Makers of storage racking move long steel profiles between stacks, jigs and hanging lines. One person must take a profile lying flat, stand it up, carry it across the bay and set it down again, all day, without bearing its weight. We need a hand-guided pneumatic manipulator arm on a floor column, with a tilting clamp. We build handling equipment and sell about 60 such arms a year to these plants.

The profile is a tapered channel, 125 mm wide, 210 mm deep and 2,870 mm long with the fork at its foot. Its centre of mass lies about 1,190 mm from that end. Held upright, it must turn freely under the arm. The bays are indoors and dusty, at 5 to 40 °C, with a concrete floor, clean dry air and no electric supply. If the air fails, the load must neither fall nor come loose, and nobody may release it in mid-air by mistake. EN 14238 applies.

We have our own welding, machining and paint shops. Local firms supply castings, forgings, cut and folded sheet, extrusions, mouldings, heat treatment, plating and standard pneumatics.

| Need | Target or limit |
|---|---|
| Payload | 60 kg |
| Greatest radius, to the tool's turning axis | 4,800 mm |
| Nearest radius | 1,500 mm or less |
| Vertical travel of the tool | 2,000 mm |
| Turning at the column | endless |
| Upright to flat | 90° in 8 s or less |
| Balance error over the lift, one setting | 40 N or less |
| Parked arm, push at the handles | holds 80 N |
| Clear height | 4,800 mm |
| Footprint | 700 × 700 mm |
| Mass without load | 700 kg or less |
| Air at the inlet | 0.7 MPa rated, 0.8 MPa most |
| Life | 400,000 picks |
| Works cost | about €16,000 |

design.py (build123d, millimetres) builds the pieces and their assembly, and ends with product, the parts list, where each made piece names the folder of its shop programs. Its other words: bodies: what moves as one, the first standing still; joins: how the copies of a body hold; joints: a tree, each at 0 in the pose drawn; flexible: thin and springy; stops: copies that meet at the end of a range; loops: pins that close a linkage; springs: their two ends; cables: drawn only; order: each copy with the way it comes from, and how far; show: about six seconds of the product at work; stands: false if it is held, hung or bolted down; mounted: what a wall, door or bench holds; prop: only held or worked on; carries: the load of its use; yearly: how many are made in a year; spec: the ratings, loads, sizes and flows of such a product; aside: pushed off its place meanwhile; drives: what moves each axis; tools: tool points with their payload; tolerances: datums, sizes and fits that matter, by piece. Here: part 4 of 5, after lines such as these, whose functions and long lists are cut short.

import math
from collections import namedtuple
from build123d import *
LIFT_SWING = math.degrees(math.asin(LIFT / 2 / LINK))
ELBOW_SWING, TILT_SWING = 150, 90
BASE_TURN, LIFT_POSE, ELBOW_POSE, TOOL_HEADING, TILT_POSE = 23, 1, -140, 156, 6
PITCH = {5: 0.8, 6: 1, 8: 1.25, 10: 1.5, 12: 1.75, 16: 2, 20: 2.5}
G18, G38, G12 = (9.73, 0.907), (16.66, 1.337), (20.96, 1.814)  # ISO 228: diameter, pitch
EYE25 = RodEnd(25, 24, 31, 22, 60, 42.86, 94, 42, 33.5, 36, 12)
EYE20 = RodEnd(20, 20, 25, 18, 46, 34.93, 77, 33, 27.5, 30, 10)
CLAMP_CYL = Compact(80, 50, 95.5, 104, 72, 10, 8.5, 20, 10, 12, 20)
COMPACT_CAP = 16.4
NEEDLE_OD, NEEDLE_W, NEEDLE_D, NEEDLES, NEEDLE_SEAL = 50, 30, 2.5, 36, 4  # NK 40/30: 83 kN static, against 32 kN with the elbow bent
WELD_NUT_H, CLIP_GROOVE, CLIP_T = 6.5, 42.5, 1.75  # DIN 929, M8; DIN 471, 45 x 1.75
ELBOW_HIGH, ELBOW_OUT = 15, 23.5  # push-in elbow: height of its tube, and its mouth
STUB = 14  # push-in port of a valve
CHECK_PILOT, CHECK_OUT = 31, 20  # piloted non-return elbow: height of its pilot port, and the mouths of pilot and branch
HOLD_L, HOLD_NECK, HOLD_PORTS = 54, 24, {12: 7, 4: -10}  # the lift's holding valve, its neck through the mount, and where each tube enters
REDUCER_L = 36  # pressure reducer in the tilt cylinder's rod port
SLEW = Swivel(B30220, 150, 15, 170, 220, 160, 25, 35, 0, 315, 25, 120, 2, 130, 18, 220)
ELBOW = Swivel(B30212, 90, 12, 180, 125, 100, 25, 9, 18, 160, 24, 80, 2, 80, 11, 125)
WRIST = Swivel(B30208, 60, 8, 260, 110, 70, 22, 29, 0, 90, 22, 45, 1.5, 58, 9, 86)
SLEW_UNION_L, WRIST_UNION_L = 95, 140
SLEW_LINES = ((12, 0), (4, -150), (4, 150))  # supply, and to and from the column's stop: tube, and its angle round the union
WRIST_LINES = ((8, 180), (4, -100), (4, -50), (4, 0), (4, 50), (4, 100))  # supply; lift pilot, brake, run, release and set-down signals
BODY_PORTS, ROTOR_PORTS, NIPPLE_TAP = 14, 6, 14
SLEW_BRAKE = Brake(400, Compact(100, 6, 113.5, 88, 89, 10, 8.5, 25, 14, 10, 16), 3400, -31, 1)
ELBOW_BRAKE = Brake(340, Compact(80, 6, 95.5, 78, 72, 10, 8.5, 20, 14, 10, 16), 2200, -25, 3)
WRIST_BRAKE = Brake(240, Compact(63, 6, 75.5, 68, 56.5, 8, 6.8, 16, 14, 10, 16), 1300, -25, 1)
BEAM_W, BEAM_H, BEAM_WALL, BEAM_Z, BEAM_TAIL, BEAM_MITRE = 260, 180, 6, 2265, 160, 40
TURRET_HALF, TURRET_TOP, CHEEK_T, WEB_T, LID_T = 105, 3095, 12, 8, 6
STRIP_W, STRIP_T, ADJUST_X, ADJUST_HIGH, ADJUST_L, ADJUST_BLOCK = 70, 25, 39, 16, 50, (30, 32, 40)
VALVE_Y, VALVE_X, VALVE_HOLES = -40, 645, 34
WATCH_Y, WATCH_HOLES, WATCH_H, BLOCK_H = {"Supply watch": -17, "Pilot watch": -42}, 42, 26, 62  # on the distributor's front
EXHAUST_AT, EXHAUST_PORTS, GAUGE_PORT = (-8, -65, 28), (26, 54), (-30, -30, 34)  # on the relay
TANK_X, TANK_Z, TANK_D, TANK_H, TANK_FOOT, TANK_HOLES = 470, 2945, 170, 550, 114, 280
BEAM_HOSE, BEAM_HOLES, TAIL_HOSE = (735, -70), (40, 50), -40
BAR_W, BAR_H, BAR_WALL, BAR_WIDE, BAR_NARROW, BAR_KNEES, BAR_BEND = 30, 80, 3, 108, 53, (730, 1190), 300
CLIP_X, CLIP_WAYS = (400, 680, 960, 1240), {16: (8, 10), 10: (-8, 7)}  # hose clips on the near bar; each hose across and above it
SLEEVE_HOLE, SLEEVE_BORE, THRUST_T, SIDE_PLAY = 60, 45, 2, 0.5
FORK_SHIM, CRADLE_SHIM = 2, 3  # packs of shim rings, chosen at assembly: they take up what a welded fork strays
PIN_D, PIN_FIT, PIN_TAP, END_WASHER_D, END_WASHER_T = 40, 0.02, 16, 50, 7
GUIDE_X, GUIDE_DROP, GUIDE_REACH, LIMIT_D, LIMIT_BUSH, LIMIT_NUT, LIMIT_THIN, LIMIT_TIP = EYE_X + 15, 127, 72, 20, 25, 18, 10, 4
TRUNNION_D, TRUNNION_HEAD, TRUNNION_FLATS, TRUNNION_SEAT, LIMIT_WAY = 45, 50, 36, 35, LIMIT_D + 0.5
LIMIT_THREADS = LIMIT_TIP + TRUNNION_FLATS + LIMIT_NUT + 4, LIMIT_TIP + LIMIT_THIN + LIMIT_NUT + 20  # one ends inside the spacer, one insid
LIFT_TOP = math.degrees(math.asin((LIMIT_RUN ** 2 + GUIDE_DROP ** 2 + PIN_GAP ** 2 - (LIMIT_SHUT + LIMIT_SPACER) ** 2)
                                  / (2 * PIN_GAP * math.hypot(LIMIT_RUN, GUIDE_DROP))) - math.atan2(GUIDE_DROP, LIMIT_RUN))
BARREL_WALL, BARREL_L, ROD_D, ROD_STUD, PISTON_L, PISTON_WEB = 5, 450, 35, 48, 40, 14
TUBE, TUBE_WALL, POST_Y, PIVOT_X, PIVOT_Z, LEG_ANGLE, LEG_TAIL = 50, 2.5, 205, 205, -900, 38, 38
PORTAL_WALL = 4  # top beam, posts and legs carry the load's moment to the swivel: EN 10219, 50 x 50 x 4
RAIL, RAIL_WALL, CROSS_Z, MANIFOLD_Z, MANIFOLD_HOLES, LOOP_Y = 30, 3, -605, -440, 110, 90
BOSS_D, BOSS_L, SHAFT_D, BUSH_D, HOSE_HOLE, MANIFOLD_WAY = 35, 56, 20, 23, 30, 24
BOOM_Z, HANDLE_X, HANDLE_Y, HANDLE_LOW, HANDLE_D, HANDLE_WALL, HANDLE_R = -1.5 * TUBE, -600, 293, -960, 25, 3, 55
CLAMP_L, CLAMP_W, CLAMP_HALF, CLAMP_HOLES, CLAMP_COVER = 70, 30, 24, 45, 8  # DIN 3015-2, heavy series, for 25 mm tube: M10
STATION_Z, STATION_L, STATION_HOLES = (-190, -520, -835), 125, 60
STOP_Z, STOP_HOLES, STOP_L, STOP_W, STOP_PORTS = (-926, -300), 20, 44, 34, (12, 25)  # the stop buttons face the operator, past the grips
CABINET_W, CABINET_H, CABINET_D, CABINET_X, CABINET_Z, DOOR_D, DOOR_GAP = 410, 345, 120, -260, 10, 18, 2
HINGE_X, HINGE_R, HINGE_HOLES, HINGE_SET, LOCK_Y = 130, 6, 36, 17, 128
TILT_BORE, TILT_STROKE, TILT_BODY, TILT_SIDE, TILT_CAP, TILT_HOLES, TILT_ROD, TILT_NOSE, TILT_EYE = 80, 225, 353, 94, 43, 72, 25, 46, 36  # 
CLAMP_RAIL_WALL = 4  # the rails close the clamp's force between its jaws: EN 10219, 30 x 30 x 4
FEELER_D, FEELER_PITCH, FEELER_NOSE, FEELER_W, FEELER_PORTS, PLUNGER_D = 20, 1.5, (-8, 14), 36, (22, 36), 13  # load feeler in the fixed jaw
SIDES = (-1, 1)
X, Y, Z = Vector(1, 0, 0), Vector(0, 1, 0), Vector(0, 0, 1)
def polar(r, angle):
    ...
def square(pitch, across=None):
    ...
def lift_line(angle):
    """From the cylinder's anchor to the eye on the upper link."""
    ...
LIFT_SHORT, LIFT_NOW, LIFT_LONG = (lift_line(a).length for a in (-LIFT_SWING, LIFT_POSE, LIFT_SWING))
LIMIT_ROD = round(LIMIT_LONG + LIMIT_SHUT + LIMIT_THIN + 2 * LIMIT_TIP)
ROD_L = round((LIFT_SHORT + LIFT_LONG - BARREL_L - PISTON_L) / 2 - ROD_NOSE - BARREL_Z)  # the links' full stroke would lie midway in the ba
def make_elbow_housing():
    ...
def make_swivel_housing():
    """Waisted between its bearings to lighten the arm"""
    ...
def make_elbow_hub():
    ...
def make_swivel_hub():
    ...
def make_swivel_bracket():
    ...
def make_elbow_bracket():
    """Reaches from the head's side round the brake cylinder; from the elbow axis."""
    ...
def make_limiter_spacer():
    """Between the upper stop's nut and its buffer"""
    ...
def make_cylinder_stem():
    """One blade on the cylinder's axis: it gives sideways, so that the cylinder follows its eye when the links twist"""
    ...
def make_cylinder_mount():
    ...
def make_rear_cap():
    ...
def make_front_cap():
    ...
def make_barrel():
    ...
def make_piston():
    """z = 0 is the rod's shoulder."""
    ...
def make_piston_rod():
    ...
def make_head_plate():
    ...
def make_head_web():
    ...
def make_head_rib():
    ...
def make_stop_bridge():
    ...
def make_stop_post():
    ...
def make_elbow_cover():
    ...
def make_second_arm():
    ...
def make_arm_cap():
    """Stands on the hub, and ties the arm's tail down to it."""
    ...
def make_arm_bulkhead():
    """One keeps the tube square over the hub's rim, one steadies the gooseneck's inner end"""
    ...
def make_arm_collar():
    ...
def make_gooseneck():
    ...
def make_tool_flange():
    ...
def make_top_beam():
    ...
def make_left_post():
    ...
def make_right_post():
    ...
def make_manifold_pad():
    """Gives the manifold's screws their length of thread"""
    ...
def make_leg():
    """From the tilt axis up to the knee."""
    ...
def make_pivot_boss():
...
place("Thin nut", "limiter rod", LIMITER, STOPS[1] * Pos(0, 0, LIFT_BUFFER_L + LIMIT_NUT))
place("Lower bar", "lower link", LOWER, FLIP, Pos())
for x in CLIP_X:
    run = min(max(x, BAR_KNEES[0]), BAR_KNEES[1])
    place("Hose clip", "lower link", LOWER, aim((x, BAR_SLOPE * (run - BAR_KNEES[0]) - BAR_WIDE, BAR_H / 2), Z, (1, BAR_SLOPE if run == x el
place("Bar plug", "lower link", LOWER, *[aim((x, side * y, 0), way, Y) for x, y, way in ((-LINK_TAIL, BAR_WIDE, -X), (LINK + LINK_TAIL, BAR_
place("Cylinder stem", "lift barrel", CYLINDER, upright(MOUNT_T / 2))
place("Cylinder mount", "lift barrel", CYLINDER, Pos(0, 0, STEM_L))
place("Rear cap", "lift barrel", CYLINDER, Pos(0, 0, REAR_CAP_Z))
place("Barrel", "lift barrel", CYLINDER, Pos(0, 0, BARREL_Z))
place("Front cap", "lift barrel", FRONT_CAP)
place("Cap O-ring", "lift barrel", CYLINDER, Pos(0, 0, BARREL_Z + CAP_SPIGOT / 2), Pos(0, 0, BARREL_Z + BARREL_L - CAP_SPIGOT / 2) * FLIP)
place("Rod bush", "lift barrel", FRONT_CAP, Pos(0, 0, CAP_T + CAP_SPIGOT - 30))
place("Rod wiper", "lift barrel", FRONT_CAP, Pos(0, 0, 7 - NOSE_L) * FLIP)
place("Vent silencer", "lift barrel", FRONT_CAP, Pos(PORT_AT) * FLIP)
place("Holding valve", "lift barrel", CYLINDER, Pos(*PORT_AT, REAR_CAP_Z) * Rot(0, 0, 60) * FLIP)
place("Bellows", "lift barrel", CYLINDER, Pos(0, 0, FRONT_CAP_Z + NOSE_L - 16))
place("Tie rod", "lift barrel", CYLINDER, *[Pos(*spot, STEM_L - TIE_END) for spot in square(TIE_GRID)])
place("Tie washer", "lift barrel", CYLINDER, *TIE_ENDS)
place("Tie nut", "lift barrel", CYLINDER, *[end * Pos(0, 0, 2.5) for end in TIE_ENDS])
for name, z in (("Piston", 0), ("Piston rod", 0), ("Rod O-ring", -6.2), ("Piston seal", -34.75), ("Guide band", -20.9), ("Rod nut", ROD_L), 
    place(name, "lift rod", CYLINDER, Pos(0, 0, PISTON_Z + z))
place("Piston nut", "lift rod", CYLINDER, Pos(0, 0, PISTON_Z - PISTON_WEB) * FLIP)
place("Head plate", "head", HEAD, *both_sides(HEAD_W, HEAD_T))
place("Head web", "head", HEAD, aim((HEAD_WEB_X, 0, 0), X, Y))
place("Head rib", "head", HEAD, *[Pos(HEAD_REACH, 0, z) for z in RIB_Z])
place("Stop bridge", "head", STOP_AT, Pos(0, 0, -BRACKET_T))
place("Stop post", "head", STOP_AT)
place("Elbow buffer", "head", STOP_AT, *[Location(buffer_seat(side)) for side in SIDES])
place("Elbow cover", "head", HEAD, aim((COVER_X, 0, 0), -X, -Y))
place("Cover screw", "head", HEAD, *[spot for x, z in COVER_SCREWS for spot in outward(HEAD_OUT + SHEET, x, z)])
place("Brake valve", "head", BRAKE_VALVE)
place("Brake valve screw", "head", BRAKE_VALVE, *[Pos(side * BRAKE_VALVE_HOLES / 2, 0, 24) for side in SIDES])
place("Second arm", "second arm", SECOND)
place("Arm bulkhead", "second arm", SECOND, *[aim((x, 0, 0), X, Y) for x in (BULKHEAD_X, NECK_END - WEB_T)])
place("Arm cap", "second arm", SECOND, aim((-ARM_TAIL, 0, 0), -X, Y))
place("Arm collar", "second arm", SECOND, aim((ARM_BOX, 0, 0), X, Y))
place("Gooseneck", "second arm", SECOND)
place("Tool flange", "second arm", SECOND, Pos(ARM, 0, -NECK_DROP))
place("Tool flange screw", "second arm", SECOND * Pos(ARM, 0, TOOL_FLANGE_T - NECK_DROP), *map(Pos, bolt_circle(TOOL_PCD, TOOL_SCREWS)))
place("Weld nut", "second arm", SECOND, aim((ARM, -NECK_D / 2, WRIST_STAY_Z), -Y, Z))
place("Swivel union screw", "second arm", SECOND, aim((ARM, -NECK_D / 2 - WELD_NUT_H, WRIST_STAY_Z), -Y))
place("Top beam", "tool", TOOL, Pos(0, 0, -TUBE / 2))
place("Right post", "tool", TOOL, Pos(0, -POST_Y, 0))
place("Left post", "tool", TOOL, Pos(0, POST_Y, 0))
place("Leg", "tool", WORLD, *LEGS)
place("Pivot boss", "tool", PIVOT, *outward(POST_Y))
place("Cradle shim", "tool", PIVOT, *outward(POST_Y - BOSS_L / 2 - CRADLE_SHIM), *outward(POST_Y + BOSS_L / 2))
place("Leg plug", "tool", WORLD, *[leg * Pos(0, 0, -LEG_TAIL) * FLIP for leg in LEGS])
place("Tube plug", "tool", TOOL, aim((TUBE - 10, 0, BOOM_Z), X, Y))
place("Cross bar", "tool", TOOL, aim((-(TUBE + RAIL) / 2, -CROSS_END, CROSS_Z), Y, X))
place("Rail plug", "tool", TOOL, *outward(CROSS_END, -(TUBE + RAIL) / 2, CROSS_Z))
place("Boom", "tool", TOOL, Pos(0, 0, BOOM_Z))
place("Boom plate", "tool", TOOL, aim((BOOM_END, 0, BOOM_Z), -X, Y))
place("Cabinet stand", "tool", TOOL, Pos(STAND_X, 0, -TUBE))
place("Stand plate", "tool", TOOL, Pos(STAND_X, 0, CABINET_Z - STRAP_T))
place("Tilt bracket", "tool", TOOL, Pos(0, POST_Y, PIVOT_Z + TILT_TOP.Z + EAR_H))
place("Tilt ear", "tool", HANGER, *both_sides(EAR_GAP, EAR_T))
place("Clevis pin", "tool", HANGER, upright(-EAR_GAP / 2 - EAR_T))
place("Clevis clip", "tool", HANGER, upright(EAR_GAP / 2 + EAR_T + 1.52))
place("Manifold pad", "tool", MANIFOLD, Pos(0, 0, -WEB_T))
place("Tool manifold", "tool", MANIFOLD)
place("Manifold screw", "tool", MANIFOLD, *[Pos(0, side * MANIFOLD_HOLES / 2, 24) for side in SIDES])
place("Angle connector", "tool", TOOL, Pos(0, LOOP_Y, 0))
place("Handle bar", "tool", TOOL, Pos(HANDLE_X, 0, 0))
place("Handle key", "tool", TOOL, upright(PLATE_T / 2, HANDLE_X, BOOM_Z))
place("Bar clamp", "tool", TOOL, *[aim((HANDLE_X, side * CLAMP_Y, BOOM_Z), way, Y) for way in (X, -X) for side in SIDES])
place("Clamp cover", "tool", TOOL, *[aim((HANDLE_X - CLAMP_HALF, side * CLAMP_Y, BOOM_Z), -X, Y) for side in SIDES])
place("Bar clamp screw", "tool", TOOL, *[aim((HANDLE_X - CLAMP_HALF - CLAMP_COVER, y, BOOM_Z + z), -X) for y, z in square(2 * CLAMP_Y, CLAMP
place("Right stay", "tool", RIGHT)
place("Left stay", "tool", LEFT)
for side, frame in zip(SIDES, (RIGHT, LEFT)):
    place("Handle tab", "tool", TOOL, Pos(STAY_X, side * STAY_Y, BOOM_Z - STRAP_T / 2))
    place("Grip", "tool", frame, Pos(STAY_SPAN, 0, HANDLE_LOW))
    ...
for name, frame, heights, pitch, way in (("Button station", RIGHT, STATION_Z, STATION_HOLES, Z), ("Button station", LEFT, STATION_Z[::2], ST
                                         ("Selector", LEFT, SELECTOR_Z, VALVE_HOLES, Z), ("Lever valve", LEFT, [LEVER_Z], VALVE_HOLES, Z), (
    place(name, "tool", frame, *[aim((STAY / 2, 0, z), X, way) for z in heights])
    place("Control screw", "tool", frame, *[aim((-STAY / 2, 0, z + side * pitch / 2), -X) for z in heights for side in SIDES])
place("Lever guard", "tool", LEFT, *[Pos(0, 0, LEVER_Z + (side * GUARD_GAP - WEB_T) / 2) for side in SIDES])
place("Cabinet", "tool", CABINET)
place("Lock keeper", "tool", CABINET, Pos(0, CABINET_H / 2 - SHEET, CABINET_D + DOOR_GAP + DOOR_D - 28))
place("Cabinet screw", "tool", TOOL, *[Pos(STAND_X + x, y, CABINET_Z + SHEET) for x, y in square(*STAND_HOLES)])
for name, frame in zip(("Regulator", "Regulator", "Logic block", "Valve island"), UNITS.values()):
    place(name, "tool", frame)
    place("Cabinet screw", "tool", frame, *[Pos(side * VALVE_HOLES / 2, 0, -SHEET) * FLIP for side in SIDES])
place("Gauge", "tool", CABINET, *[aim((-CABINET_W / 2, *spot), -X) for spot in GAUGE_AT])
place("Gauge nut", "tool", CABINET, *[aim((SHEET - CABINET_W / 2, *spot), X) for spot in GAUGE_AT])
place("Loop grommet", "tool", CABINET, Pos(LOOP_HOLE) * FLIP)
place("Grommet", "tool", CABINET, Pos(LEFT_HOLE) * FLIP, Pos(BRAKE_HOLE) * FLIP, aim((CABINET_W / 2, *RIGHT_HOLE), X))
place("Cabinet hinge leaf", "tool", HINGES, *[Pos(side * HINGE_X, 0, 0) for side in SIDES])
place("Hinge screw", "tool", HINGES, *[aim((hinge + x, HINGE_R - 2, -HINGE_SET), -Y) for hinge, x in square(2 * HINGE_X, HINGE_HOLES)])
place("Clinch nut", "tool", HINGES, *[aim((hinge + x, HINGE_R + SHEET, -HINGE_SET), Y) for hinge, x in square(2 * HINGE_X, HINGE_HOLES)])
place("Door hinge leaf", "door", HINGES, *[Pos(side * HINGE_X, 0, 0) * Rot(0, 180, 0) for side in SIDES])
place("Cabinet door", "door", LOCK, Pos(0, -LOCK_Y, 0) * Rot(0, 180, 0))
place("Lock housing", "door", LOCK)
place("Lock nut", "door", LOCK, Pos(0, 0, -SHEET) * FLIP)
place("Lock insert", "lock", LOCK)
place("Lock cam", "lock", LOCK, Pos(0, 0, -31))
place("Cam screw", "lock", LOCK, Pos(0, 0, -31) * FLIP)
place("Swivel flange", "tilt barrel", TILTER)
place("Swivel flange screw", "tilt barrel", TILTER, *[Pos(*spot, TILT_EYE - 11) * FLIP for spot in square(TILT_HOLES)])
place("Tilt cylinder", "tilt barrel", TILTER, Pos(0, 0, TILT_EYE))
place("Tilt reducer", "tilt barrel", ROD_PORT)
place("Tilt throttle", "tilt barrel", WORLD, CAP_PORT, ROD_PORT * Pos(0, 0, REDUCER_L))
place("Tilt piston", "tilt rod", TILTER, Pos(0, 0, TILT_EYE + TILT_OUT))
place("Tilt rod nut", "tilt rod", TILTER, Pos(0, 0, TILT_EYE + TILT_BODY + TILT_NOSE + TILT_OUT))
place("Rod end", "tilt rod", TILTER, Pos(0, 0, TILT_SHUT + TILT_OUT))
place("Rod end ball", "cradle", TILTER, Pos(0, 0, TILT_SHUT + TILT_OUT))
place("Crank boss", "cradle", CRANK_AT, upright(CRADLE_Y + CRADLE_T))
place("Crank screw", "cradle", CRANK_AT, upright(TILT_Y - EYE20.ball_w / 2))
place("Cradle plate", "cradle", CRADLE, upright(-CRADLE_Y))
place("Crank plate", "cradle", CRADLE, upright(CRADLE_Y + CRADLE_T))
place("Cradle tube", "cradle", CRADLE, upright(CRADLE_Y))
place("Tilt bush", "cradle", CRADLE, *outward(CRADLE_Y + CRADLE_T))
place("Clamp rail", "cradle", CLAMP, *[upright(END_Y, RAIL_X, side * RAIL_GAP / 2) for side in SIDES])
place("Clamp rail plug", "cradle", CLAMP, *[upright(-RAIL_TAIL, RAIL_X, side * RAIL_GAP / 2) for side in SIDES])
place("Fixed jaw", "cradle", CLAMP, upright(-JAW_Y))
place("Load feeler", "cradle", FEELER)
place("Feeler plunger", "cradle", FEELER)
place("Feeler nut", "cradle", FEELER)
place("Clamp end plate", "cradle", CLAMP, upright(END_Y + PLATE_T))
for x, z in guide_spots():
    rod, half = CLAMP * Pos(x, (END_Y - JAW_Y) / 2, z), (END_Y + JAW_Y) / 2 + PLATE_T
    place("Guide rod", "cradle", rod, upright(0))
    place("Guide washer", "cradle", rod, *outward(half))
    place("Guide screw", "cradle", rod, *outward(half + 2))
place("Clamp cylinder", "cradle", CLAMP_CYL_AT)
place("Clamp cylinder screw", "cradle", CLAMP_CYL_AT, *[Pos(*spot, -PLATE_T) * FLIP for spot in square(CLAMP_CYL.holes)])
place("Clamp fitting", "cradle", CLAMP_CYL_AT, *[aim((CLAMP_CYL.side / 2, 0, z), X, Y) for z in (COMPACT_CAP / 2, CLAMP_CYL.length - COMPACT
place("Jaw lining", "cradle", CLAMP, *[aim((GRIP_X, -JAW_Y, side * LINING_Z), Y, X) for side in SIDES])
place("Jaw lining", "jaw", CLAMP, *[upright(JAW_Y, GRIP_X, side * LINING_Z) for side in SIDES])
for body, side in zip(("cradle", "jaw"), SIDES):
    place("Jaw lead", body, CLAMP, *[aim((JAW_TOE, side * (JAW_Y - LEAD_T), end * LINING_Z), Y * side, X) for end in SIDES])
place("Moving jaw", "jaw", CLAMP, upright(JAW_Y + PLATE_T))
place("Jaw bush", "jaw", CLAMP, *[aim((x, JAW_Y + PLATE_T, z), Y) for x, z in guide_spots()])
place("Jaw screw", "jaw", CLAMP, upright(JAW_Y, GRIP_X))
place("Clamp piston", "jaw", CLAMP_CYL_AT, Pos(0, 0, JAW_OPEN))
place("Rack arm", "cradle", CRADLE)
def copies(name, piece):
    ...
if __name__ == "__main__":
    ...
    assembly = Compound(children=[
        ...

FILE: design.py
        *copies("Limiter spacer", make_limiter_spacer()),  # Limiter spacer
        *copies("Cylinder stem", make_cylinder_stem()),  # Cylinder stem
        *copies("Cylinder mount", make_cylinder_mount()),  # Cylinder mount
        *copies("Rear cap", make_rear_cap()),  # Rear cap
        *copies("Front cap", make_front_cap()),  # Front cap
        *copies("Barrel", make_barrel()),  # Barrel
        *copies("Piston", make_piston()),  # Piston
        *copies("Piston rod", make_piston_rod()),  # Piston rod
        *copies("Head plate", make_head_plate()),  # Head plate
        *copies("Head web", make_head_web()),  # Head web
        *copies("Head rib", make_head_rib()),  # Head rib
        *copies("Elbow housing", make_elbow_housing()),  # Elbow housing
        *copies("Elbow bracket", make_elbow_bracket()),  # Elbow bracket
        *copies("Elbow cover", make_elbow_cover()),  # Elbow cover
        *copies("Elbow hub", make_elbow_hub()),  # Elbow hub
        *copies("Stop bridge", make_stop_bridge()),  # Stop bridge
        *copies("Stop post", make_stop_post()),  # Stop post
        *copies("Second arm", make_second_arm()),  # Second arm
        *copies("Arm bulkhead", make_arm_bulkhead()),  # Arm bulkhead
        *copies("Arm cap", make_arm_cap()),  # Arm cap
        *copies("Arm collar", make_arm_collar()),  # Arm collar
        *copies("Gooseneck", make_gooseneck()),  # Gooseneck
        *copies("Tool flange", make_tool_flange()),  # Tool flange
        *copies("Swivel housing", make_swivel_housing()),  # Swivel housing
        *copies("Swivel hub", make_swivel_hub()),  # Swivel hub
        *copies("Swivel bracket", make_swivel_bracket()),  # Swivel bracket
        *copies("Top beam", make_top_beam()),  # Top beam
        *copies("Left post", make_left_post()),  # Left post
        *copies("Right post", make_right_post()),  # Right post
        *copies("Manifold pad", make_manifold_pad()),  # Manifold pad
        *copies("Leg", make_leg()),  # Leg
        *copies("Pivot boss", make_pivot_boss()),  # Pivot boss
        *copies("Cross bar", make_cross_bar()),  # Cross bar
        *copies("Boom", make_boom()),  # Boom
        *copies("Boom plate", make_boom_plate()),  # Boom plate
        *copies("Cabinet stand", make_cabinet_stand()),  # Cabinet stand
        *copies("Stand plate", make_stand_plate()),  # Stand plate
        *copies("Tilt bracket", make_tilt_bracket()),  # Tilt bracket
        *copies("Tilt ear", make_tilt_ear()),  # Tilt ear
        *copies("Handle bar", make_handle_bar()),  # Handle bar
        *copies("Handle key", make_handle_key()),  # Handle key
        *copies("Handle tab", make_handle_tab()),  # Handle tab
        *copies("Left stay", make_left_stay()),  # Left stay
        *copies("Right stay", make_right_stay()),  # Right stay
        *copies("Handle strap", make_handle_strap()),  # Handle strap
        *copies("Lever guard", make_lever_guard()),  # Lever guard

        *copies("Cabinet", make_cabinet()),  # Cabinet
        *copies("Cabinet door", make_cabinet_door()),  # Cabinet door
        *copies("Lock keeper", make_lock_keeper()),  # Lock keeper
        *copies("Cradle plate", make_cradle_plate()),  # Cradle plate
        *copies("Crank plate", make_crank_plate()),  # Crank plate
        *copies("Crank boss", make_crank_boss()),  # Crank boss
        *copies("Cradle tube", make_cradle_tube()),  # Cradle tube
        *copies("Clamp rail", make_clamp_rail()),  # Clamp rail
        *copies("Fixed jaw", make_fixed_jaw()),  # Fixed jaw
        *copies("Moving jaw", make_moving_jaw()),  # Moving jaw
        *copies("Clamp end plate", make_clamp_end_plate()),  # Clamp end plate
        *copies("Jaw bush", make_jaw_bush()),  # Jaw bush
        *copies("Jaw lead", make_jaw_lead()),  # Jaw lead
        *copies("Jaw lining", make_jaw_lining()),  # Jaw lining
        *copies("Flange screw", make_cap_screw(16, 55)),  # Flange screw
        *copies("Slew union screw", make_hex_screw(8, 80)),  # Slew union screw
        *copies("Swivel union screw", make_cap_screw(8, 30)),  # Swivel union screw
        *copies("Tool flange screw", make_cap_screw(8, 30)),  # Tool flange screw
        *copies("Slew disc screw", make_cap_screw(8, 16)),  # Slew disc screw
        *copies("Tank screw", make_cap_screw(8, 16)),  # Tank screw
        *copies("Guide screw", make_cap_screw(8, 16)),  # Guide screw
        *copies("Swivel disc screw", make_cap_screw(6, 16)),  # Swivel disc screw
        *copies("Valve screw", make_cap_screw(6, 16)),  # Valve screw
        *copies("Caliper screw", make_cap_screw(10, 30)),  # Caliper screw
        *copies("Spindle screw", make_cap_screw(10, 40)),  # Spindle screw
        *copies("Slew brake screw", make_cap_screw(8, 100)),  # Slew brake screw
        *copies("Elbow brake screw", make_cap_screw(8, 90)),  # Elbow brake screw
        *copies("Swivel brake screw", make_cap_screw(6, 80)),  # Swivel brake screw
        *copies("Strip screw", make_cap_screw(12, 40)),  # Strip screw
        *copies("Adjuster screw", make_hex_screw(16, ADJUST_L)),  # Adjuster screw
        *copies("Adjuster nut", make_nut(16, 8)),  # Adjuster nut
        *copies("Feeler nut", make_nut(FEELER_D, 10)),  # Feeler nut
        *copies("Service unit screw", make_cap_screw(6, 80)),  # Service unit screw
        *copies("Brake valve screw", make_cap_screw(6, 35)),  # Brake valve screw
        *copies("Watch screw", make_cap_screw(6, 35)),  # Watch screw
        *copies("Stop station screw", make_cap_screw(6, 50)),  # Stop station screw
        *copies("Manifold screw", make_cap_screw(6, 30)),  # Manifold screw
        *copies("Control screw", make_cap_screw(6, 30)),  # Control screw
        *copies("Bar clamp screw", make_cap_screw(10, 70)),  # Bar clamp screw
        *copies("Anchor plate screw", make_cap_screw(8, 20)),  # Anchor plate screw
        *copies("Strap screw", make_cap_screw(8, 20)),  # Strap screw
        *copies("Swivel flange screw", make_cap_screw(10, 25)),  # Swivel flange screw
        *copies("Cabinet screw", make_cap_screw(6, 10)),  # Cabinet screw
        *copies("Cam screw", make_cap_screw(6, 12)),  # Cam screw
        *copies("Crank screw", make_cap_screw(20, 55)),  # Crank screw
        *copies("Clamp cylinder screw", make_cap_screw(10, 30)),  # Clamp cylinder screw
        *copies("Pin screw", make_sunk_screw(8, 20)),  # Pin screw
        *copies("Elbow disc screw", make_sunk_screw(8, 20)),  # Elbow disc screw
        *copies("Jaw screw", make_sunk_screw(12, 30)),  # Jaw screw
        *copies("Clinch nut", make_clinch_nut()),  # Clinch nut
        *copies("Cover screw", make_button_screw(10)),  # Cover screw
        *copies("Column cover screw", make_button_screw(10)),  # Column cover screw
        *copies("Hinge screw", make_button_screw(10)),  # Hinge screw
        *copies("Tie nut", make_nut(12, 10.8)),  # Tie nut
        *copies("Tie washer", make_ring(13, 24, 2.5)),  # Tie washer
        *copies("Stop nut", make_nut(LIMIT_D, LIMIT_NUT)),  # Stop nut
        *copies("Thin nut", make_nut(LIMIT_D, LIMIT_THIN)),  # Thin nut
        *copies("Tilt rod nut", make_nut(20, 10)),  # Tilt rod nut
        *copies("Weld nut", make_nut(8, WELD_NUT_H, 14)),  # Weld nut
        *copies("Piston nut", make_piston_nut()),  # Piston nut
        *copies("Rod nut", make_nut(24, 12)),  # Rod nut
        *copies("Clevis clip", make_e_clip()),  # Clevis clip
        *copies("Rod O-ring", make_o_ring(17, 1.8)),  # Rod O-ring
        *copies("Cap O-ring", make_o_ring(175, 2.65)),  # Cap O-ring
        *copies("Strip washer", make_ring(13, 37, 3)),  # Strip washer
        *copies("Guide washer", make_ring(8.4, 24, 2)),  # Guide washer
        *copies("Eye shim", make_ring(25.1, 35, 3)),  # Eye shim
        *copies("Side shim", make_ring(PIN_D + 0.1, 50, FORK_SHIM)),  # Side shim
        *copies("End shim", make_ring(PIN_D + 0.1, 50, FORK_SHIM)),  # End shim
        *copies("Cradle shim", make_ring(SHAFT_D + 0.1, 28, CRADLE_SHIM)),  # Cradle shim
        *copies("Limiter circlip", make_circlip()),  # Limiter circlip
        *copies("Clevis pin", make_clevis_pin()),  # Clevis pin
        *copies("Floor anchor", make_floor_anchor()),  # Floor anchor
        *copies("Lift buffer", make_lift_buffer()),  # Lift buffer
        *copies("Elbow buffer", make_elbow_buffer()),  # Elbow buffer
        *copies("Grease nipple", make_grease_nipple_nipple()),  # Grease nipple
        *copies("Slew bearing cup", make_cup(SLEW.bearing)),  # Slew bearing cup
        *copies("Slew bearing cone", make_cone(SLEW.bearing)),  # Slew bearing cone
        *copies("Slew seal", make_lip_seal(SLEW.land, SLEW.bearing.od, SLEW.seal)),  # Slew seal
        *copies("Slew locknut", make_locknut(SLEW)),  # Slew locknut
        *copies("Elbow bearing cup", make_cup(ELBOW.bearing)),  # Elbow bearing cup
        *copies("Elbow bearing cone", make_cone(ELBOW.bearing)),  # Elbow bearing cone
        *copies("Elbow seal", make_lip_seal(ELBOW.land, ELBOW.bearing.od, ELBOW.seal)),  # Elbow seal
        *copies("Elbow locknut", make_locknut(ELBOW)),  # Elbow locknut
        *copies("Swivel bearing cup", make_cup(WRIST.bearing)),  # Swivel bearing cup
        *copies("Swivel bearing cone", make_cone(WRIST.bearing)),  # Swivel bearing cone
        *copies("Swivel seal", make_lip_seal(WRIST.land, WRIST.bearing.od, WRIST.seal)),  # Swivel seal
        *copies("Swivel locknut", make_locknut(WRIST)),  # Swivel locknut
        *copies("Slew union rotor", make_union_rotor(SLEW, SLEW_UNION_L, SLEW_LINES)),  # Slew union rotor
        *copies("Slew union body", make_union_body(SLEW_UNION_L, SLEW_LINES)),  # Slew union body
        *copies("Swivel union rotor", make_union_rotor(WRIST, WRIST_UNION_L, WRIST_LINES)),  # Swivel union rotor
        *copies("Swivel union body", make_union_body(WRIST_UNION_L, WRIST_LINES)),  # Swivel union body
        *copies("Needle cup", make_needle_cup()),  # Needle cup
        *copies("Needle cage", make_needle_cage()),  # Needle cage
        *copies("Pivot seal", make_lip_seal(PIN_D, NEEDLE_OD, NEEDLE_SEAL)),  # Pivot seal
        *copies("Thrust washer", make_ring(PIN_D + 0.2, SLEEVE_HOLE, THRUST_T)),  # Thrust washer
        *copies("Tilt bush", make_flanged_bush()),  # Tilt bush
        *copies("Rod bush", make_ring(ROD_D + 0.06, 39, 30)),  # Rod bush
        *copies("Rod wiper", make_lip_seal(ROD_D, 45, 7)),  # Rod wiper
        *copies("Piston seal", make_piston_seal()),  # Piston seal
        *copies("Guide band", make_guide_band()),  # Guide band
        *copies("Bellows", make_bellows()),  # Bellows
        *copies("Lift rod end", make_rod_end(EYE25)),  # Lift rod end
        *copies("Lift rod end ball", make_rod_end_ball(EYE25)),  # Lift rod end ball
        *copies("Rod end", make_rod_end(EYE20)),  # Rod end
        *copies("Rod end ball", make_rod_end_ball(EYE20)),  # Rod end ball
        *copies("Slew brake cylinder", make_compact_body(SLEW_BRAKE.cylinder)),  # Slew brake cylinder
        *copies("Slew brake piston", make_compact_rod(SLEW_BRAKE.cylinder)),  # Slew brake piston
        *copies("Elbow brake cylinder", make_compact_body(ELBOW_BRAKE.cylinder)),  # Elbow brake cylinder
        *copies("Elbow brake piston", make_compact_rod(ELBOW_BRAKE.cylinder)),  # Elbow brake piston
        *copies("Swivel brake cylinder", make_compact_body(WRIST_BRAKE.cylinder)),  # Swivel brake cylinder
        *copies("Swivel brake piston", make_compact_rod(WRIST_BRAKE.cylinder)),  # Swivel brake piston
        *copies("Brake pad", make_brake_pad()),  # Brake pad
        *copies("Clamp cylinder", make_compact_body(CLAMP_CYL)),  # Clamp cylinder
        *copies("Clamp piston", make_compact_rod(CLAMP_CYL)),  # Clamp piston
        *copies("Tilt cylinder", make_tilt_body()),  # Tilt cylinder
        *copies("Tilt piston", make_tilt_rod()),  # Tilt piston
        *copies("Swivel flange", make_swivel_flange()),  # Swivel flange
        *copies("Brake fitting", make_elbow_fitting(G18, 6)),  # Brake fitting
        *copies("Clamp fitting", make_check_elbow(G18)),  # Clamp fitting
        *copies("Tilt throttle", make_check_elbow(G38)),  # Tilt throttle
        *copies("Tilt reducer", make_tilt_reducer()),  # Tilt reducer
        *copies("Holding valve", make_holding_valve()),  # Holding valve
        *copies("Vent silencer", make_silencer(G38)),  # Vent silencer
        *copies("Brake vent", make_silencer(G18)),  # Brake vent
        *copies("Inlet valve", make_inlet_valve()),  # Inlet valve
        *copies("Air tank", make_air_tank()),  # Air tank
        *copies("Tank head", make_tank_head()),  # Tank head
        *copies("Drain cock", make_drain_cock()),  # Drain cock
        *copies("Service unit", make_service_unit()),  # Service unit
        *copies("Regulator", make_regulator()),  # Regulator
        *copies("Distributor", make_distributor()),  # Distributor
        *copies("Supply watch", make_watch()),  # Supply watch
        *copies("Pilot watch", make_watch()),  # Pilot watch
        *copies("Relay valve", make_relay()),  # Relay valve
        *copies("Exhaust valve", make_exhaust_valve()),  # Exhaust valve
        *copies("Exhaust throttle", make_exhaust_throttle()),  # Exhaust throttle
        *copies("Set-down valve", make_set_down_valve()),  # Set-down valve
        *copies("Load feeler", make_load_feeler()),  # Load feeler
        *copies("Feeler plunger", make_feeler_plunger()),  # Feeler plunger
        *copies("Brake valve", make_brake_valve()),  # Brake valve
        *copies("Valve island", make_valve_island()),  # Valve island
        *copies("Logic block", make_logic_block()),  # Logic block
        *copies("Gauge", make_gauge()),  # Gauge
        *copies("Gauge nut", make_nut(G18[0], 3.5, 14)),  # Gauge nut
        *copies("Tool manifold", make_tool_manifold()),  # Tool manifold
        *copies("Angle connector", make_angle_connector()),  # Angle connector
        *copies("Button station", make_button_station()),  # Button station
        *copies("Selector", make_selector()),  # Selector
        *copies("Stop button", make_stop_button()),  # Stop button
        *copies("Stop station", make_stop_station()),  # Stop station
        *copies("Lever valve", make_lever_valve()),  # Lever valve
        *copies("Preselector", make_preselector()),  # Preselector
        *copies("Loop grommet", make_grommet(30, 24)),  # Loop grommet
        *copies("Beam grommet", make_grommet(20, 10, LID_T)),  # Beam grommet
        *copies("Turret grommet", make_grommet(BEAM_HOLES[1], 42, BEAM_WALL)),  # Turret grommet
        *copies("Hose clip", make_hose_clip()),  # Hose clip
        *copies("Grommet", make_grommet(20, 14)),  # Grommet
        *copies("Cabinet hinge leaf", make_hinge_leaf((-20, 20), 18, (-HINGE_HOLES / 2, HINGE_HOLES / 2))),  # Cabinet hinge leaf
        *copies("Door hinge leaf", make_hinge_leaf((0,), 11)),  # Door hinge leaf
        *copies("Lock housing", make_lock_housing()),  # Lock housing
        *copies("Lock insert", make_lock_insert()),  # Lock insert
        *copies("Lock cam", make_lock_cam()),  # Lock cam
        *copies("Lock nut", make_nut(22, 2.5, 26)),  # Lock nut
        *copies("Bar plug", make_plug(BAR_W, BAR_H, BAR_WALL)),  # Bar plug
        *copies("Leg plug", make_plug(TUBE, TUBE, PORTAL_WALL)),  # Leg plug
        *copies("Tube plug", make_plug(TUBE, TUBE, TUBE_WALL)),  # Tube plug
        *copies("Rail plug", make_plug(RAIL, RAIL, RAIL_WALL)),  # Rail plug
        *copies("Clamp rail plug", make_plug(RAIL, RAIL, CLAMP_RAIL_WALL)),  # Clamp rail plug
        *copies("Bar clamp", make_bar_clamp()),  # Bar clamp
        *copies("Clamp cover", make_clamp_cover()),  # Clamp cover
        *copies("Grip", make_ring(HANDLE_D - 0.8, 33, BOOM_Z - HANDLE_R - HANDLE_LOW)),  # Grip
        *copies("Stay insert", make_square_insert()),  # Stay insert
        *copies("Bar insert", make_ring(8, HANDLE_D - 2 * HANDLE_WALL + 0.08, 18)),  # Bar insert
        *copies("Rack arm", make_rack_arm()),  # Rack arm
    ])

# ---- The product ----
STEEL, SHEET_STEEL, C45, ALLOY = "structural steel S355", "steel DC01", "steel C45", "alloy steel 42CrMo4"
SHAFTING, ALUMINIUM = "hardened shaft steel", "aluminium 6061-T6"
ORANGE, BLACK, PALE = "#b5402a paint", "#25272b paint", "#d0d3d6 paint"
ZINC, BRIGHT, BLACKENED, ANODISED = "zinc steel", "bright steel", "blackened steel", "anodised aluminium"
PAYLOAD, RATED_MPA, PEAK_MPA = 60, 0.7, 0.8
SUPPLY_DROP, PILOT_DROP = 0.04, 0.05  # MPa: service unit and non-return valve; a precision regulator


def made(material, finish, *pieces, **more):
    return {name: {"folder": name.lower().replace(" ", "_"), "material": material, "finish": finish, **more} for name in pieces}


def standard(name):
    return {"bought": name}


def unit(name, material, finish, grams, *threads):
    return {"bought": name, "material": material, "finish": finish, "grams": grams, "threads": list(threads)}


def thread(male, d, pitch, start, run):
    return {"male": male, "d": d, "pitch": pitch, "from": list(Vector(start)), "to": list(Vector(start) + run)}


def back_threads(pitch):
    return [thread(False, 6, 1, X * side * pitch / 2, Z * 12) for side in SIDES]


def compact_threads(c):
    return [*[thread(False, c.screw, PITCH[c.screw], spot, Z * 2 * c.screw) for spot in square(c.holes)],
            *[thread(False, *G18, (c.side / 2, 0, z), X * -7.5) for z in (COMPACT_CAP / 2, c.length - COMPACT_CAP / 2)]]


def rod_thread(c):
    return thread(False, c.tap, PITCH[c.tap], Z * (c.length + c.nose), Z * -c.deep)


def spring_brake(b):
    return f"spring-applied, air-released brake cylinder, bore {b.cylinder.bore}, stroke {b.cylinder.stroke}, {b.newtons} N, free from 5 bar"


def point(frame, *spot):
    return list((frame * Pos(*spot)).position)


def heading(frame, way):
    return list((frame * Pos(Vector(way).normalized())).position - frame.position)


def at(name, number=1):
    return PLACES[name][number - 1][1]


def each(name, *numbers):
    return [f"{name}-{k}" for k in numbers or range(1, len(PLACES[name]) + 1)]


def join(kind, these, those):
    """Each of these to each of those."""
    return [[a, b, kind] for a in these for b in those]


def pair(kind, these, those):
    return [[a, b, kind] for a, b in zip(these, those, strict=True)]


def weld(first, *others):
    return [seam for other in others for seam in join("weld", each(other), each(first))]


def put(name, *numbers, way=Z, travel=120, with_=None):
    """One step a copy; way is in the piece's own frame."""
    return [{"put": [f"{piece}-{k}" for piece in (name, with_) if piece], "from": heading(at(name, k), way), "travel": travel}
            for k in numbers or range(1, len(PLACES[name]) + 1)]


def group(name, frame, way, travel, *steps):
    """Built aside, then brought in along one way, or by a list of moves."""
    way_in = {"from": heading(frame, way), "travel": travel} if travel else {"path": [list(Vector(point(frame, *move)) - frame.position) for move in way]}
    return [{"group": name, "steps": [step for some in steps for step in some]}, {"put": [f"@{name}"], **way_in}]


def hinge(name, on, moves, frame, way, span=None, **more):
    return {"name": name, "type": "hinge", "on": on, "moves": moves, "at": point(frame), "axis": heading(frame, way), **({"range": span} if span else {}), **more}


def slide(name, on, moves, frame, way, span, **more):
    return hinge(name, on, moves, frame, way, span, **more) | {"type": "slide"}


def swing(line, now, ends):
    """The angles about y through which a pinned line turns."""
    slant = lambda a: math.degrees(math.atan2(line(a).X, line(a).Z))
    turns = [(slant(ends[0] + (ends[1] - ends[0]) * k / 90) - slant(now) + 180) % 360 - 180 for k in range(91)]
    return [min(0, *turns), max(0, *turns)]


def bearings_in(word):
    return [*put(f"{word} bearing cup", 1, 2, with_=f"{word} bearing cone"), *put(f"{word} seal", way=-Z)]


def nut_on(word):
    return [*put(f"{word} seal ring", travel=60), *put(f"{word} locknut", travel=40)]


def needles_in(*pivots):
    ends = [2 * k - side for k in pivots for side in (1, 0)]
    return [*put("Needle cup", *ends, with_="Needle cage"), *put("Pivot seal", *ends)]


def pin_ends(k):
    return [*put("End washer", 2 * k - 1, 2 * k, travel=20), *put("Pin screw", 2 * k - 1, 2 * k, travel=30)]

def caliper_on(k):
    """The elbow's bracket reaches round the cylinder, so that cylinder goes on last."""
    word, b, frame, _ = BRAKES[k - 1]
    cylinder = [*group(f"brake cylinder {k}", frame, Z, 60, put(f"{word} brake cylinder", with_=f"{word} brake piston"), put("Brake pad", 2 * k), put("Brake fitting", k), put("Brake vent", k)),
                *put(f"{word} brake screw")]
    first, last = ([], cylinder) if b is ELBOW_BRAKE else (cylinder, [])
    return [*group(f"brake {k}", frame, X, 150, put(f"{word} caliper"), put("Brake pad", 2 * k - 1), first),
            *put("Caliper pin", 2 * k - 1, 2 * k, travel=60), *put("Caliper screw", 2 * k - 1, 2 * k, travel=40), *last]


def hose(d, *stops, finish="black rubber"):
    return {"d": d, "finish": finish, "through": [stop for some in stops for stop in some]}


def via(body, frame, *stops):
    """Stops of a hose, as (place, direction) in a frame."""
    return [[body, point(frame, *spot), heading(frame, way)] for spot, way in stops]


def in_clips(d):
    return [stop for body, frame in PLACES["Hose clip"] for stop in via(body, frame, ((0, *CLIP_WAYS[d]), X))]


def into_elbow(name, number):
    body, frame = PLACES[name][number - 1]
    return via(body, frame, ((ELBOW_OUT, 0, ELBOW_HIGH), -X))


def into_holding_valve(tube):
    return via("lift barrel", at("Holding valve"), ((HOLD_PORTS[tube], 0, HOLD_L + STUB), -Z))


def into_slew_union(angle):
    return via("column", at("Slew union body"), ((*polar(BODY_PORTS, angle), SLEW_UNION_L + STUB), -Z))


def in_portal(d, x, n, wide):
    """From the loop's elbow to the manifold; x and n place a tube among the others, wide beside the arm's bundle."""
    return hose(d, via("tool", TOOL, ((x, LOOP_Y + n, 5), -Z), ((0.9 * wide, LOOP_Y - 30, -27 - n), -Y), ((wide, 0, -25 - n), -Y), ((x, 35 - POST_Y, -22 - n), -Y), ((x, n - 3 - POST_Y, -60), -Z),
                       ((x, n - 6 - POST_Y, MANIFOLD_Z + 32), -Z), ((x, 26 - POST_Y, MANIFOLD_Z + n), Y), ((x, 38 - POST_Y, MANIFOLD_Z + n), Y)))


def stop_tube(frame, z, y):
    """From a stop button up into the button station over it."""
    rise, out = min(station for station in STATION_Z if station > z) - STATION_L / 2 - z, STOP_W / 2 + STUB
    return hose(4, via("tool", frame * Pos(0, y, z), ((out, 0, 0), X), ((out + 14, 0, 14), Z), ((out + 14, 0, rise), Z)))


def cross_pilot(name, number):
    """From the branch of one non-return elbow to the pilot port of its twin."""
    (body, this), twin = PLACES[name][number - 1], at(name, 3 - number)
    way, out = (this.inverse() * twin).position.normalized(), -CHECK_OUT - 8 - 8 * number
    return hose(4, via(body, this, ((-CHECK_OUT, 0, ELBOW_HIGH), -X), ((out, 20 * way.Y, ELBOW_HIGH), way)),
                via(body, twin, ((out, -20 * way.Y, CHECK_PILOT), way), ((-CHECK_OUT, 0, CHECK_PILOT), X)))


LIFT_RANGE = [-LIFT_SWING - LIFT_POSE, LIFT_TOP - LIFT_POSE]
STROKE_RANGE = [LIFT_SHORT - LIFT_NOW, lift_line(LIFT_TOP).length - LIFT_NOW]
ELBOW_RANGE = [-ELBOW_SWING - ELBOW_POSE, ELBOW_SWING - ELBOW_POSE]
TILT_RANGE = [-TILT_POSE, TILT_SWING - TILT_POSE]
DOOR_REST = Vector(CABINET_X - CABINET_D - DOOR_GAP / 2 - HANDLE_X + CLAMP_HALF + CLAMP_COVER, CABINET_Z - HINGE_R - BOOM_Z - CLAMP_L / 2)  # from the hinge to the clamps' covers
DOOR_SWING = math.degrees(math.atan2(DOOR_REST.Y, DOOR_REST.X) + math.acos((DOOR_D + DOOR_GAP / 2) / DOOR_REST.length))
BODIES = {}
for name, spots in PLACES.items():
    for number, (body, _) in enumerate(spots, 1):
        BODIES.setdefault(body, []).append(f"{name}-{number}")

product = {
    "name": "Pneumatic column manipulator arm with a tilting clamp",
    "yearly": 60,
    "pieces": {
        **made(C45, "chrome", "Piston rod", threads=[thread(True, 20, 1.5, -Z * PISTON_L, Z * (PISTON_L - PISTON_WEB + 3)), thread(True, 24, 2, Z * ROD_L, Z * ROD_STUD)]),
        **made(C45, "chrome", "Limiter rod", threads=[thread(True, LIMIT_D, 1.5, (0, 0, 0), -Z * LIMIT_THREADS[0]), thread(True, LIMIT_D, 1.5, -Z * LIMIT_ROD, Z * LIMIT_THREADS[1])]),
        **made(STEEL, BLACK, "Base plate", "Column", "Gusset", "Column flange", "Stop pad"),
        **made(STEEL, ORANGE, "Slew housing", "Slew hub", "Slew bracket", "Offset beam", "Beam tail", "Beam nose", "Near cheek", "Far cheek", "Turret back",
               "Valve plate", "Adjuster block", "Upper link", "Link cap", "Link lug", "Lower bar", "Long sleeve", "Short sleeve", "Cylinder stem", "Cylinder mount",
               "Head plate", "Head web", "Head rib", "Elbow housing", "Elbow bracket", "Elbow hub", "Stop bridge", "Stop post", "Second arm", "Arm bulkhead", "Arm cap", "Arm collar",
               "Gooseneck", "Tool flange", "Swivel hub", "Swivel bracket", "Top beam", "Left post", "Right post", "Manifold pad", "Leg", "Pivot boss", "Cross bar",
               "Boom", "Boom plate", "Cabinet stand", "Stand plate", "Tilt bracket", "Tilt ear", "Handle bar", "Handle key", "Handle tab", "Left stay", "Right stay",
               "Handle strap", "Lever guard", "Cradle plate", "Crank plate", "Crank boss", "Cradle tube", "Clamp rail", "Fixed jaw", "Moving jaw", "Jaw lead", "Clamp end plate"),
        **made(STEEL, BRIGHT, "Slew spindle", "Swivel spindle"),
        **made(ALLOY, BRIGHT, "Elbow spindle"),
        **made(C45, BLACKENED, "Slew seal ring", "Elbow seal ring", "Swivel seal ring"),
        **made(STEEL, ZINC, "Slew disc", "Swivel disc", "Drift strip", "Pin keeper", "Limiter spacer"),
        **made(STEEL, BLACKENED, "Elbow disc", "Anchor plate"),
        **made(ALUMINIUM, ANODISED, "Slew caliper", "Elbow caliper", "Swivel caliper", "Rear cap", "Front cap", "Barrel", "Piston"),
        **made(SHAFTING, BRIGHT, "Turret pin", "Anchor pin", "Head pin", "Eye pin", "Tilt shaft", "Guide rod"),
        **made(C45, ZINC, "End washer", "Tie rod", "Caliper pin"),
        **made(ALLOY, BLACKENED, "Limiter guide"),
        **made(ALLOY, BLACKENED, "Limiter anchor", threads=[thread(False, LIMIT_D, 1.5, X * -TRUNNION_FLATS / 2, X * TRUNNION_FLATS)]),
        **made(SHEET_STEEL, BLACK, "Elbow cover", "Column cover"),
        **made(ALUMINIUM, ORANGE, "Swivel housing"),
        **made(SHEET_STEEL, ORANGE, "Cabinet", "Cabinet door", "Lock keeper"),
        **made("phosphor bronze", "bronze", "Jaw bush", "Limiter bush"),
        **made("rubber NBR", "black rubber", "Jaw lining"),
        "Flange screw": standard("ISO4762 M16x55"),
        "Slew union screw": standard("ISO4017 M8x80"),
        "Swivel union screw": standard("ISO4762 M8x30"),
        "Tool flange screw": standard("ISO4762 M8x30"),
        "Slew disc screw": standard("ISO4762 M8x16"),
        "Tank screw": standard("ISO4762 M8x16"),
        "Guide screw": standard("ISO4762 M8x16"),
        "Swivel disc screw": standard("ISO4762 M6x16"),
        "Valve screw": standard("ISO4762 M6x16"),
        "Caliper screw": standard("ISO4762 M10x30"),
        "Spindle screw": standard("ISO4762 M10x40 10.9"),
        "Slew brake screw": standard("ISO4762 M8x100"),
        "Elbow brake screw": standard("ISO4762 M8x90"),
        "Swivel brake screw": standard("ISO4762 M6x80"),
        "Strip screw": standard("ISO4762 M12x40"),
        "Adjuster screw": standard("ISO4017 M16x50"),
        "Adjuster nut": standard("ISO4035 M16"),
        "Feeler nut": standard("ISO4035 M20x1.5"),
        "Service unit screw": standard("ISO4762 M6x80"),
        "Brake valve screw": standard("ISO4762 M6x35"),
        "Watch screw": standard("ISO4762 M6x35"),
        "Stop station screw": standard("ISO4762 M6x50"),
        "Manifold screw": standard("ISO4762 M6x30"),
        "Control screw": standard("ISO4762 M6x30"),
        "Bar clamp screw": standard("ISO4762 M10x70"),
        "Anchor plate screw": standard("ISO4762 M8x20"),
        "Strap screw": standard("ISO4762 M8x20"),
        "Swivel flange screw": standard("ISO4762 M10x25"),
        "Cabinet screw": standard("ISO4762 M6x10"),
        "Cam screw": standard("ISO4762 M6x12"),
        "Crank screw": standard("ISO4762 M20x55"),
        "Clamp cylinder screw": standard("ISO4762 M10x30"),
        "Pin screw": standard("ISO10642 M8x20"),
        "Elbow disc screw": standard("ISO10642 M8x20"),
        "Jaw screw": standard("ISO10642 M12x30"),
        "Clinch nut": standard("CLINCH M6"),
        "Cover screw": standard("ISO7380 M6x10"),
        "Column cover screw": standard("ISO7380 M6x10"),
        "Hinge screw": standard("ISO7380 M6x10"),
        "Tie nut": standard("ISO4032 M12"),
        "Tie washer": standard("ISO7089 M12"),
        "Stop nut": standard("ISO4032 M20x1.5"),
        "Thin nut": standard("ISO4035 M20x1.5"),
        "Tilt rod nut": standard("ISO4035 M20x1.5"),
        "Weld nut": unit("hexagon weld nut DIN 929 M8", "steel", ORANGE, 6, thread(False, 8, 1.25, (0, 0, 0), Z * WELD_NUT_H)),
        "Piston nut": standard("ISO10511 M20x1.5"),
        "Rod nut": standard("ISO4035 M24x2"),
        "Clevis clip": standard("DIN6799 12"),
        "Rod O-ring": standard("ORING 17x1.8"),
        "Cap O-ring": standard("ORING 175x2.65"),
        "Strip washer": unit("large washer ISO7093 M12, 37 x 3", "steel", ZINC, 22),
        "Guide washer": unit("large washer ISO7093 M8, 24 x 2", "steel", ZINC, 6),
        "Eye shim": unit("spacer ring 25 x 35 x 3", "steel", BRIGHT, 11),
        "Side shim": unit("shim rings DIN 988 40 x 50, pack of 2 mm", "steel", BRIGHT, 11),
        "End shim": unit("shim rings DIN 988 40 x 50, pack of 2 mm", "steel", BRIGHT, 11),
        "Cradle shim": unit("shim rings DIN 988 20 x 28, pack of 3 mm", "steel", BRIGHT, 7),
        "Limiter circlip": unit("shaft circlip DIN 471 45 x 1.75, groove 42.5 x 1.85", "spring steel", BLACKENED, 8),
        "Clevis pin": unit("clevis pin 16 x 72 with groove", "steel", ZINC, 125),
        "Floor anchor": unit("bonded floor anchor M20 with nut and washer", "steel", ZINC, 260),
        "Lift buffer": unit("ring buffer 63 x 20 x 37, polyurethane 95 Shore A between hardened steel plates, 6 kN/mm", "polyurethane rubber", "#c9a53a plastic", 340),
        "Elbow buffer": unit("stop buffer 35 x 30, polyurethane 85 Shore A, stud M8 x 10", "polyurethane rubber", "black rubber", 50, thread(True, 8, 1.25, (0, 0, 0), -Z * 10)),
        "Grease nipple": unit("grease nipple M6, DIN 71412 A, straight", "steel", ZINC, 3, thread(True, 6, 1, (0, 0, 0), -Z * 5.5)),
        "Slew bearing cup": unit("taper roller bearing 30220, 100 x 180 x 37", "bearing steel 100Cr6", "ground steel", 1204),
        "Slew bearing cone": unit("taper roller bearing 30220, 100 x 180 x 37", "bearing steel 100Cr6", "ground steel", 2446),
        "Slew seal": unit("rotary shaft seal 150 x 180 x 15, type A, nbr", "rubber", "black rubber", 190),
        "Slew locknut": unit("self-locking slotted nut GUK M100 x 2", "steel", ZINC, 690, thread(False, SLEW.bearing.bore, SLEW.pitch, (0, 0, 0), Z * SLEW.nut_h)),
        "Elbow bearing cup": unit("taper roller bearing 30212, 60 x 110 x 23.75", "bearing steel 100Cr6", "ground steel", 290),
        "Elbow bearing cone": unit("taper roller bearing 30212, 60 x 110 x 23.75", "bearing steel 100Cr6", "ground steel", 590),
        "Elbow seal": unit("rotary shaft seal 90 x 110 x 12, type A, nbr", "rubber", "black rubber", 80),
        "Elbow locknut": unit("self-locking slotted nut GUK M60 x 2", "steel", ZINC, 170, thread(False, ELBOW.bearing.bore, ELBOW.pitch, (0, 0, 0), Z * ELBOW.nut_h)),
        "Swivel bearing cup": unit("taper roller bearing 30208, 40 x 80 x 19.75", "bearing steel 100Cr6", "ground steel", 139),
        "Swivel bearing cone": unit("taper roller bearing 30208, 40 x 80 x 19.75", "bearing steel 100Cr6", "ground steel", 281),
        "Swivel seal": unit("rotary shaft seal 60 x 80 x 8, type A, nbr", "rubber", "black rubber", 38),
        "Swivel locknut": unit("self-locking slotted nut GUK M40 x 1.5", "steel", ZINC, 85, thread(False, WRIST.bearing.bore, WRIST.pitch, (0, 0, 0), Z * WRIST.nut_h)),
        "Slew union rotor": unit("rotary union for air, three passages, 10 bar", "steel", BRIGHT, 320, thread(True, SLEW.bore + 2, 2, (0, 0, 0), -Z * 16)),
        "Slew union body": unit("rotary union for air, three passages, 10 bar", "aluminium", ANODISED, 340),
        "Swivel union rotor": unit("rotary union for air, six passages, 10 bar", "steel", BRIGHT, 480, thread(True, WRIST.bore + 2, 2, (0, 0, 0), -Z * 16)),
        "Swivel union body": unit("rotary union for air, six passages, 10 bar", "aluminium", ANODISED, 500),
        "Needle cup": unit("needle roller bearing with machined ring NK 40/30, 40 x 50 x 30", "bearing steel 100Cr6", BRIGHT, 88),
        "Needle cage": unit("needle roller bearing with machined ring NK 40/30, 40 x 50 x 30", "bearing steel 100Cr6", BRIGHT, 37),
        "Pivot seal": unit("shaft seal for needle bearings G 40 x 50 x 4, nbr", "rubber", "black rubber", 5),
        "Thrust washer": unit("bronze thrust washer 40 x 60 x 2", "bronze", "bronze", 27),
        "Tilt bush": unit("flanged composite bush 20 x 23 x 11.5 with flange", "bronze and PTFE on steel", "bronze", 14),
        "Rod bush": unit("wrapped composite bush 35 x 39 x 30", "bronze and PTFE on steel", "bronze", 52),
        "Rod wiper": unit("rod wiper seal 35 x 45 x 7, nbr", "rubber", "black rubber", 5),
        "Piston seal": unit("low-friction piston lip seal 180 x 166 x 7.5, nbr", "rubber", "black rubber", 27),
        "Guide band": unit("split guide band 180 x 15 x 1.5", "PTFE", "dark grey plastic", 45) | {"flexible": True},
        "Bellows": unit("rod bellows 78 x 35, 70 to 470 long, cr", "rubber", "black rubber", 120),
        "Lift rod end": unit("female rod end M24 x 2, right-hand, bore 25, 68 kN", "steel", ZINC, 580, thread(False, 24, 2, -Z * EYE25.reach, Z * EYE25.tapped)),
        "Lift rod end ball": unit("female rod end M24 x 2, right-hand, bore 25, 68 kN", "bearing steel", "chrome", 169),
        "Rod end": unit("female rod end M20 x 1.5, right-hand, bore 20, 42.5 kN", "steel", ZINC, 286, thread(False, 20, 1.5, -Z * EYE20.reach, Z * EYE20.tapped)),
        "Rod end ball": unit("female rod end M20 x 1.5, right-hand, bore 20, 42.5 kN", "bearing steel", "chrome", 94),
        "Slew brake cylinder": unit(spring_brake(SLEW_BRAKE), "aluminium", ANODISED, 2200, *compact_threads(SLEW_BRAKE.cylinder)),
        "Slew brake piston": unit(spring_brake(SLEW_BRAKE), "stainless steel", "stainless steel", 280, rod_thread(SLEW_BRAKE.cylinder)),
        "Elbow brake cylinder": unit(spring_brake(ELBOW_BRAKE), "aluminium", ANODISED, 1350, *compact_threads(ELBOW_BRAKE.cylinder)),
        "Elbow brake piston": unit(spring_brake(ELBOW_BRAKE), "stainless steel", "stainless steel", 160, rod_thread(ELBOW_BRAKE.cylinder)),
        "Swivel brake cylinder": unit(spring_brake(WRIST_BRAKE), "aluminium", ANODISED, 850, *compact_threads(WRIST_BRAKE.cylinder)),
        "Swivel brake piston": unit(spring_brake(WRIST_BRAKE), "stainless steel", "stainless steel", 85, rod_thread(WRIST_BRAKE.cylinder)),
        "Brake pad": unit("round brake pad 36, friction lining on a steel back with M10 stud", "steel and friction lining", "dark grey paint", 55, thread(True, 10, 1.5, (0, 0, 0), -Z * 11)),
        "Clamp cylinder": unit("compact air cylinder ISO 21287, bore 80, stroke 50", "aluminium", ANODISED, 1506, *compact_threads(CLAMP_CYL)),
        "Clamp piston": unit("compact air cylinder ISO 21287, bore 80, stroke 50", "stainless steel", "stainless steel", 226, rod_thread(CLAMP_CYL)),
        "Tilt cylinder": unit("ISO air cylinder 80 x 225, 3016 N at 6 bar", "aluminium", ANODISED, 3160, *[thread(False, 10, 1.5, spot, Z * 16) for spot in square(TILT_HOLES)],
                              *[thread(False, *G38, (0, -TILT_SIDE / 2, z), Y * 10) for z in (TILT_CAP / 2, TILT_BODY - TILT_CAP / 2)]),
        "Tilt piston": unit("ISO air cylinder 80 x 225, 3016 N at 6 bar", "chromed steel C45", "chrome", 1620, thread(True, 20, 1.5, Z * (TILT_BODY + TILT_NOSE), Z * 40)),
        "Swivel flange": unit("swivel flange ISO 15552 MP4, size 80, bushed", "aluminium", ANODISED, 420),
        "Brake fitting": unit("push-in elbow G1/8 with quick exhaust, 6 mm tube, swivelling", "brass", "nickel", 18, thread(True, *G18, (0, 0, 0), -Z * 6)),
        "Clamp fitting": unit("push-in elbow G1/8 with throttle and piloted non-return valve, 8 mm tube, 4 mm pilot and branch, swivelling", "brass", "nickel", 55, thread(True, *G18, (0, 0, 0), -Z * 6)),
        "Tilt throttle": unit("push-in elbow G3/8 with two-way throttle and piloted non-return valve, 8 mm tube, 4 mm pilot and branch, swivelling", "brass", "nickel", 105, thread(True, *G38, (0, 0, 0), -Z * 6)),
        "Tilt reducer": unit("screw-in air pressure reducer G3/8 with free return, set to 2 bar", "brass", "nickel", 150,
                             thread(True, *G38, (0, 0, 0), -Z * 6), thread(False, *G38, Z * REDUCER_L, -Z * 8)),
        "Holding valve": unit("load-holding valve G1/2, normally shut, with hose-burst fuse 1200 l/min, 12 mm tube, 4 mm pilot, 10 bar", "aluminium", ANODISED, 160, thread(True, *G12, (0, 0, 0), -Z * 12)),
        "Vent silencer": unit("sintered silencer G3/8", "bronze", "bronze", 25, thread(True, *G38, (0, 0, 0), -Z * 6)),
        "Brake vent": unit("sintered silencer G1/8", "bronze", "bronze", 7, thread(True, *G18, (0, 0, 0), -Z * 6)),
        "Inlet valve": unit("air inlet cock G1/2 with quick coupling, 16 bar", "brass", "nickel", 420, thread(True, *G12, (0, 0, 0), -Z * 12)),
        "Air tank": unit("certified air receiver 10 l, 11 bar, with mounting fin", "steel", ORANGE, 6400, *[thread(False, *G12, Z * side * TANK_H / 2, Z * -10 * side) for side in SIDES]),
        "Tank head": unit("tank valve G1/2 with non-return and 10 bar safety valve", "brass", "nickel", 480, thread(True, *G12, (0, 0, 0), -Z * 10)),
        "Drain cock": unit("drain cock G1/2", "brass", "brass", 70, thread(True, *G12, (0, 0, 0), -Z * 10)),
        "Service unit": unit("air service unit G1/2: dump valve, filter-regulator and gauge, 10 bar", "aluminium", PALE, 1500),
        "Regulator": unit("precision pressure regulator G1/4, 0 to 8 bar", "aluminium", ANODISED, 450, *back_threads(VALVE_HOLES)),
        "Distributor": unit("air distributor block with dump and brake valves, 10 bar", "aluminium", ANODISED, 900, *back_threads(VALVE_HOLES),
                            *[thread(False, 6, 1, (side * WATCH_HOLES / 2, y, BLOCK_H), -Z * 12) for y in WATCH_Y.values() for side in SIDES]),
        "Supply watch": unit("flanged 3/2 air pressure threshold valve, normally shut, set to 5.9 bar", "aluminium", ANODISED, 90),
        "Pilot watch": unit("flanged 3/2 differential air pressure valve, normally shut, set to 0.15 bar", "aluminium", ANODISED, 90),
        "Relay valve": unit("pilot-operated precision air relay G1/2 with piped exhaust, 10 bar", "aluminium", ANODISED, 950, *back_threads(VALVE_HOLES),
                            thread(False, *G12, EXHAUST_AT, Y * 12), thread(False, *G18, GAUGE_PORT, X * 8)),
        "Exhaust valve": unit("air-piloted 3/2 diverter valve G1/2, outlets G3/8, 4 mm pilot, 10 bar", "aluminium", ANODISED, 240, thread(True, *G12, (0, 0, 0), -Z * 10),
                              *[thread(False, *G38, (18, 0, z), -X * 8) for z in EXHAUST_PORTS]),
        "Exhaust throttle": unit("exhaust throttle with sintered silencer G3/8", "bronze", "bronze", 35, thread(True, *G38, (0, 0, 0), -Z * 6)),
        "Set-down valve": unit("screw-in 3/2 air pressure threshold valve G1/8, normally open, set to 4.2 bar, 4 mm tubes, swivelling", "aluminium", ANODISED, 70, thread(True, *G18, (0, 0, 0), -Z * 6)),

        "Load feeler": unit("pneumatic 3/2 roller plunger valve, normally shut, neck M20 x 1.5, 4 mm tubes", "aluminium", ANODISED, 95,
                            thread(True, FEELER_D, FEELER_PITCH, Z * FEELER_NOSE[0], Z * (FEELER_NOSE[1] - FEELER_NOSE[0]))),
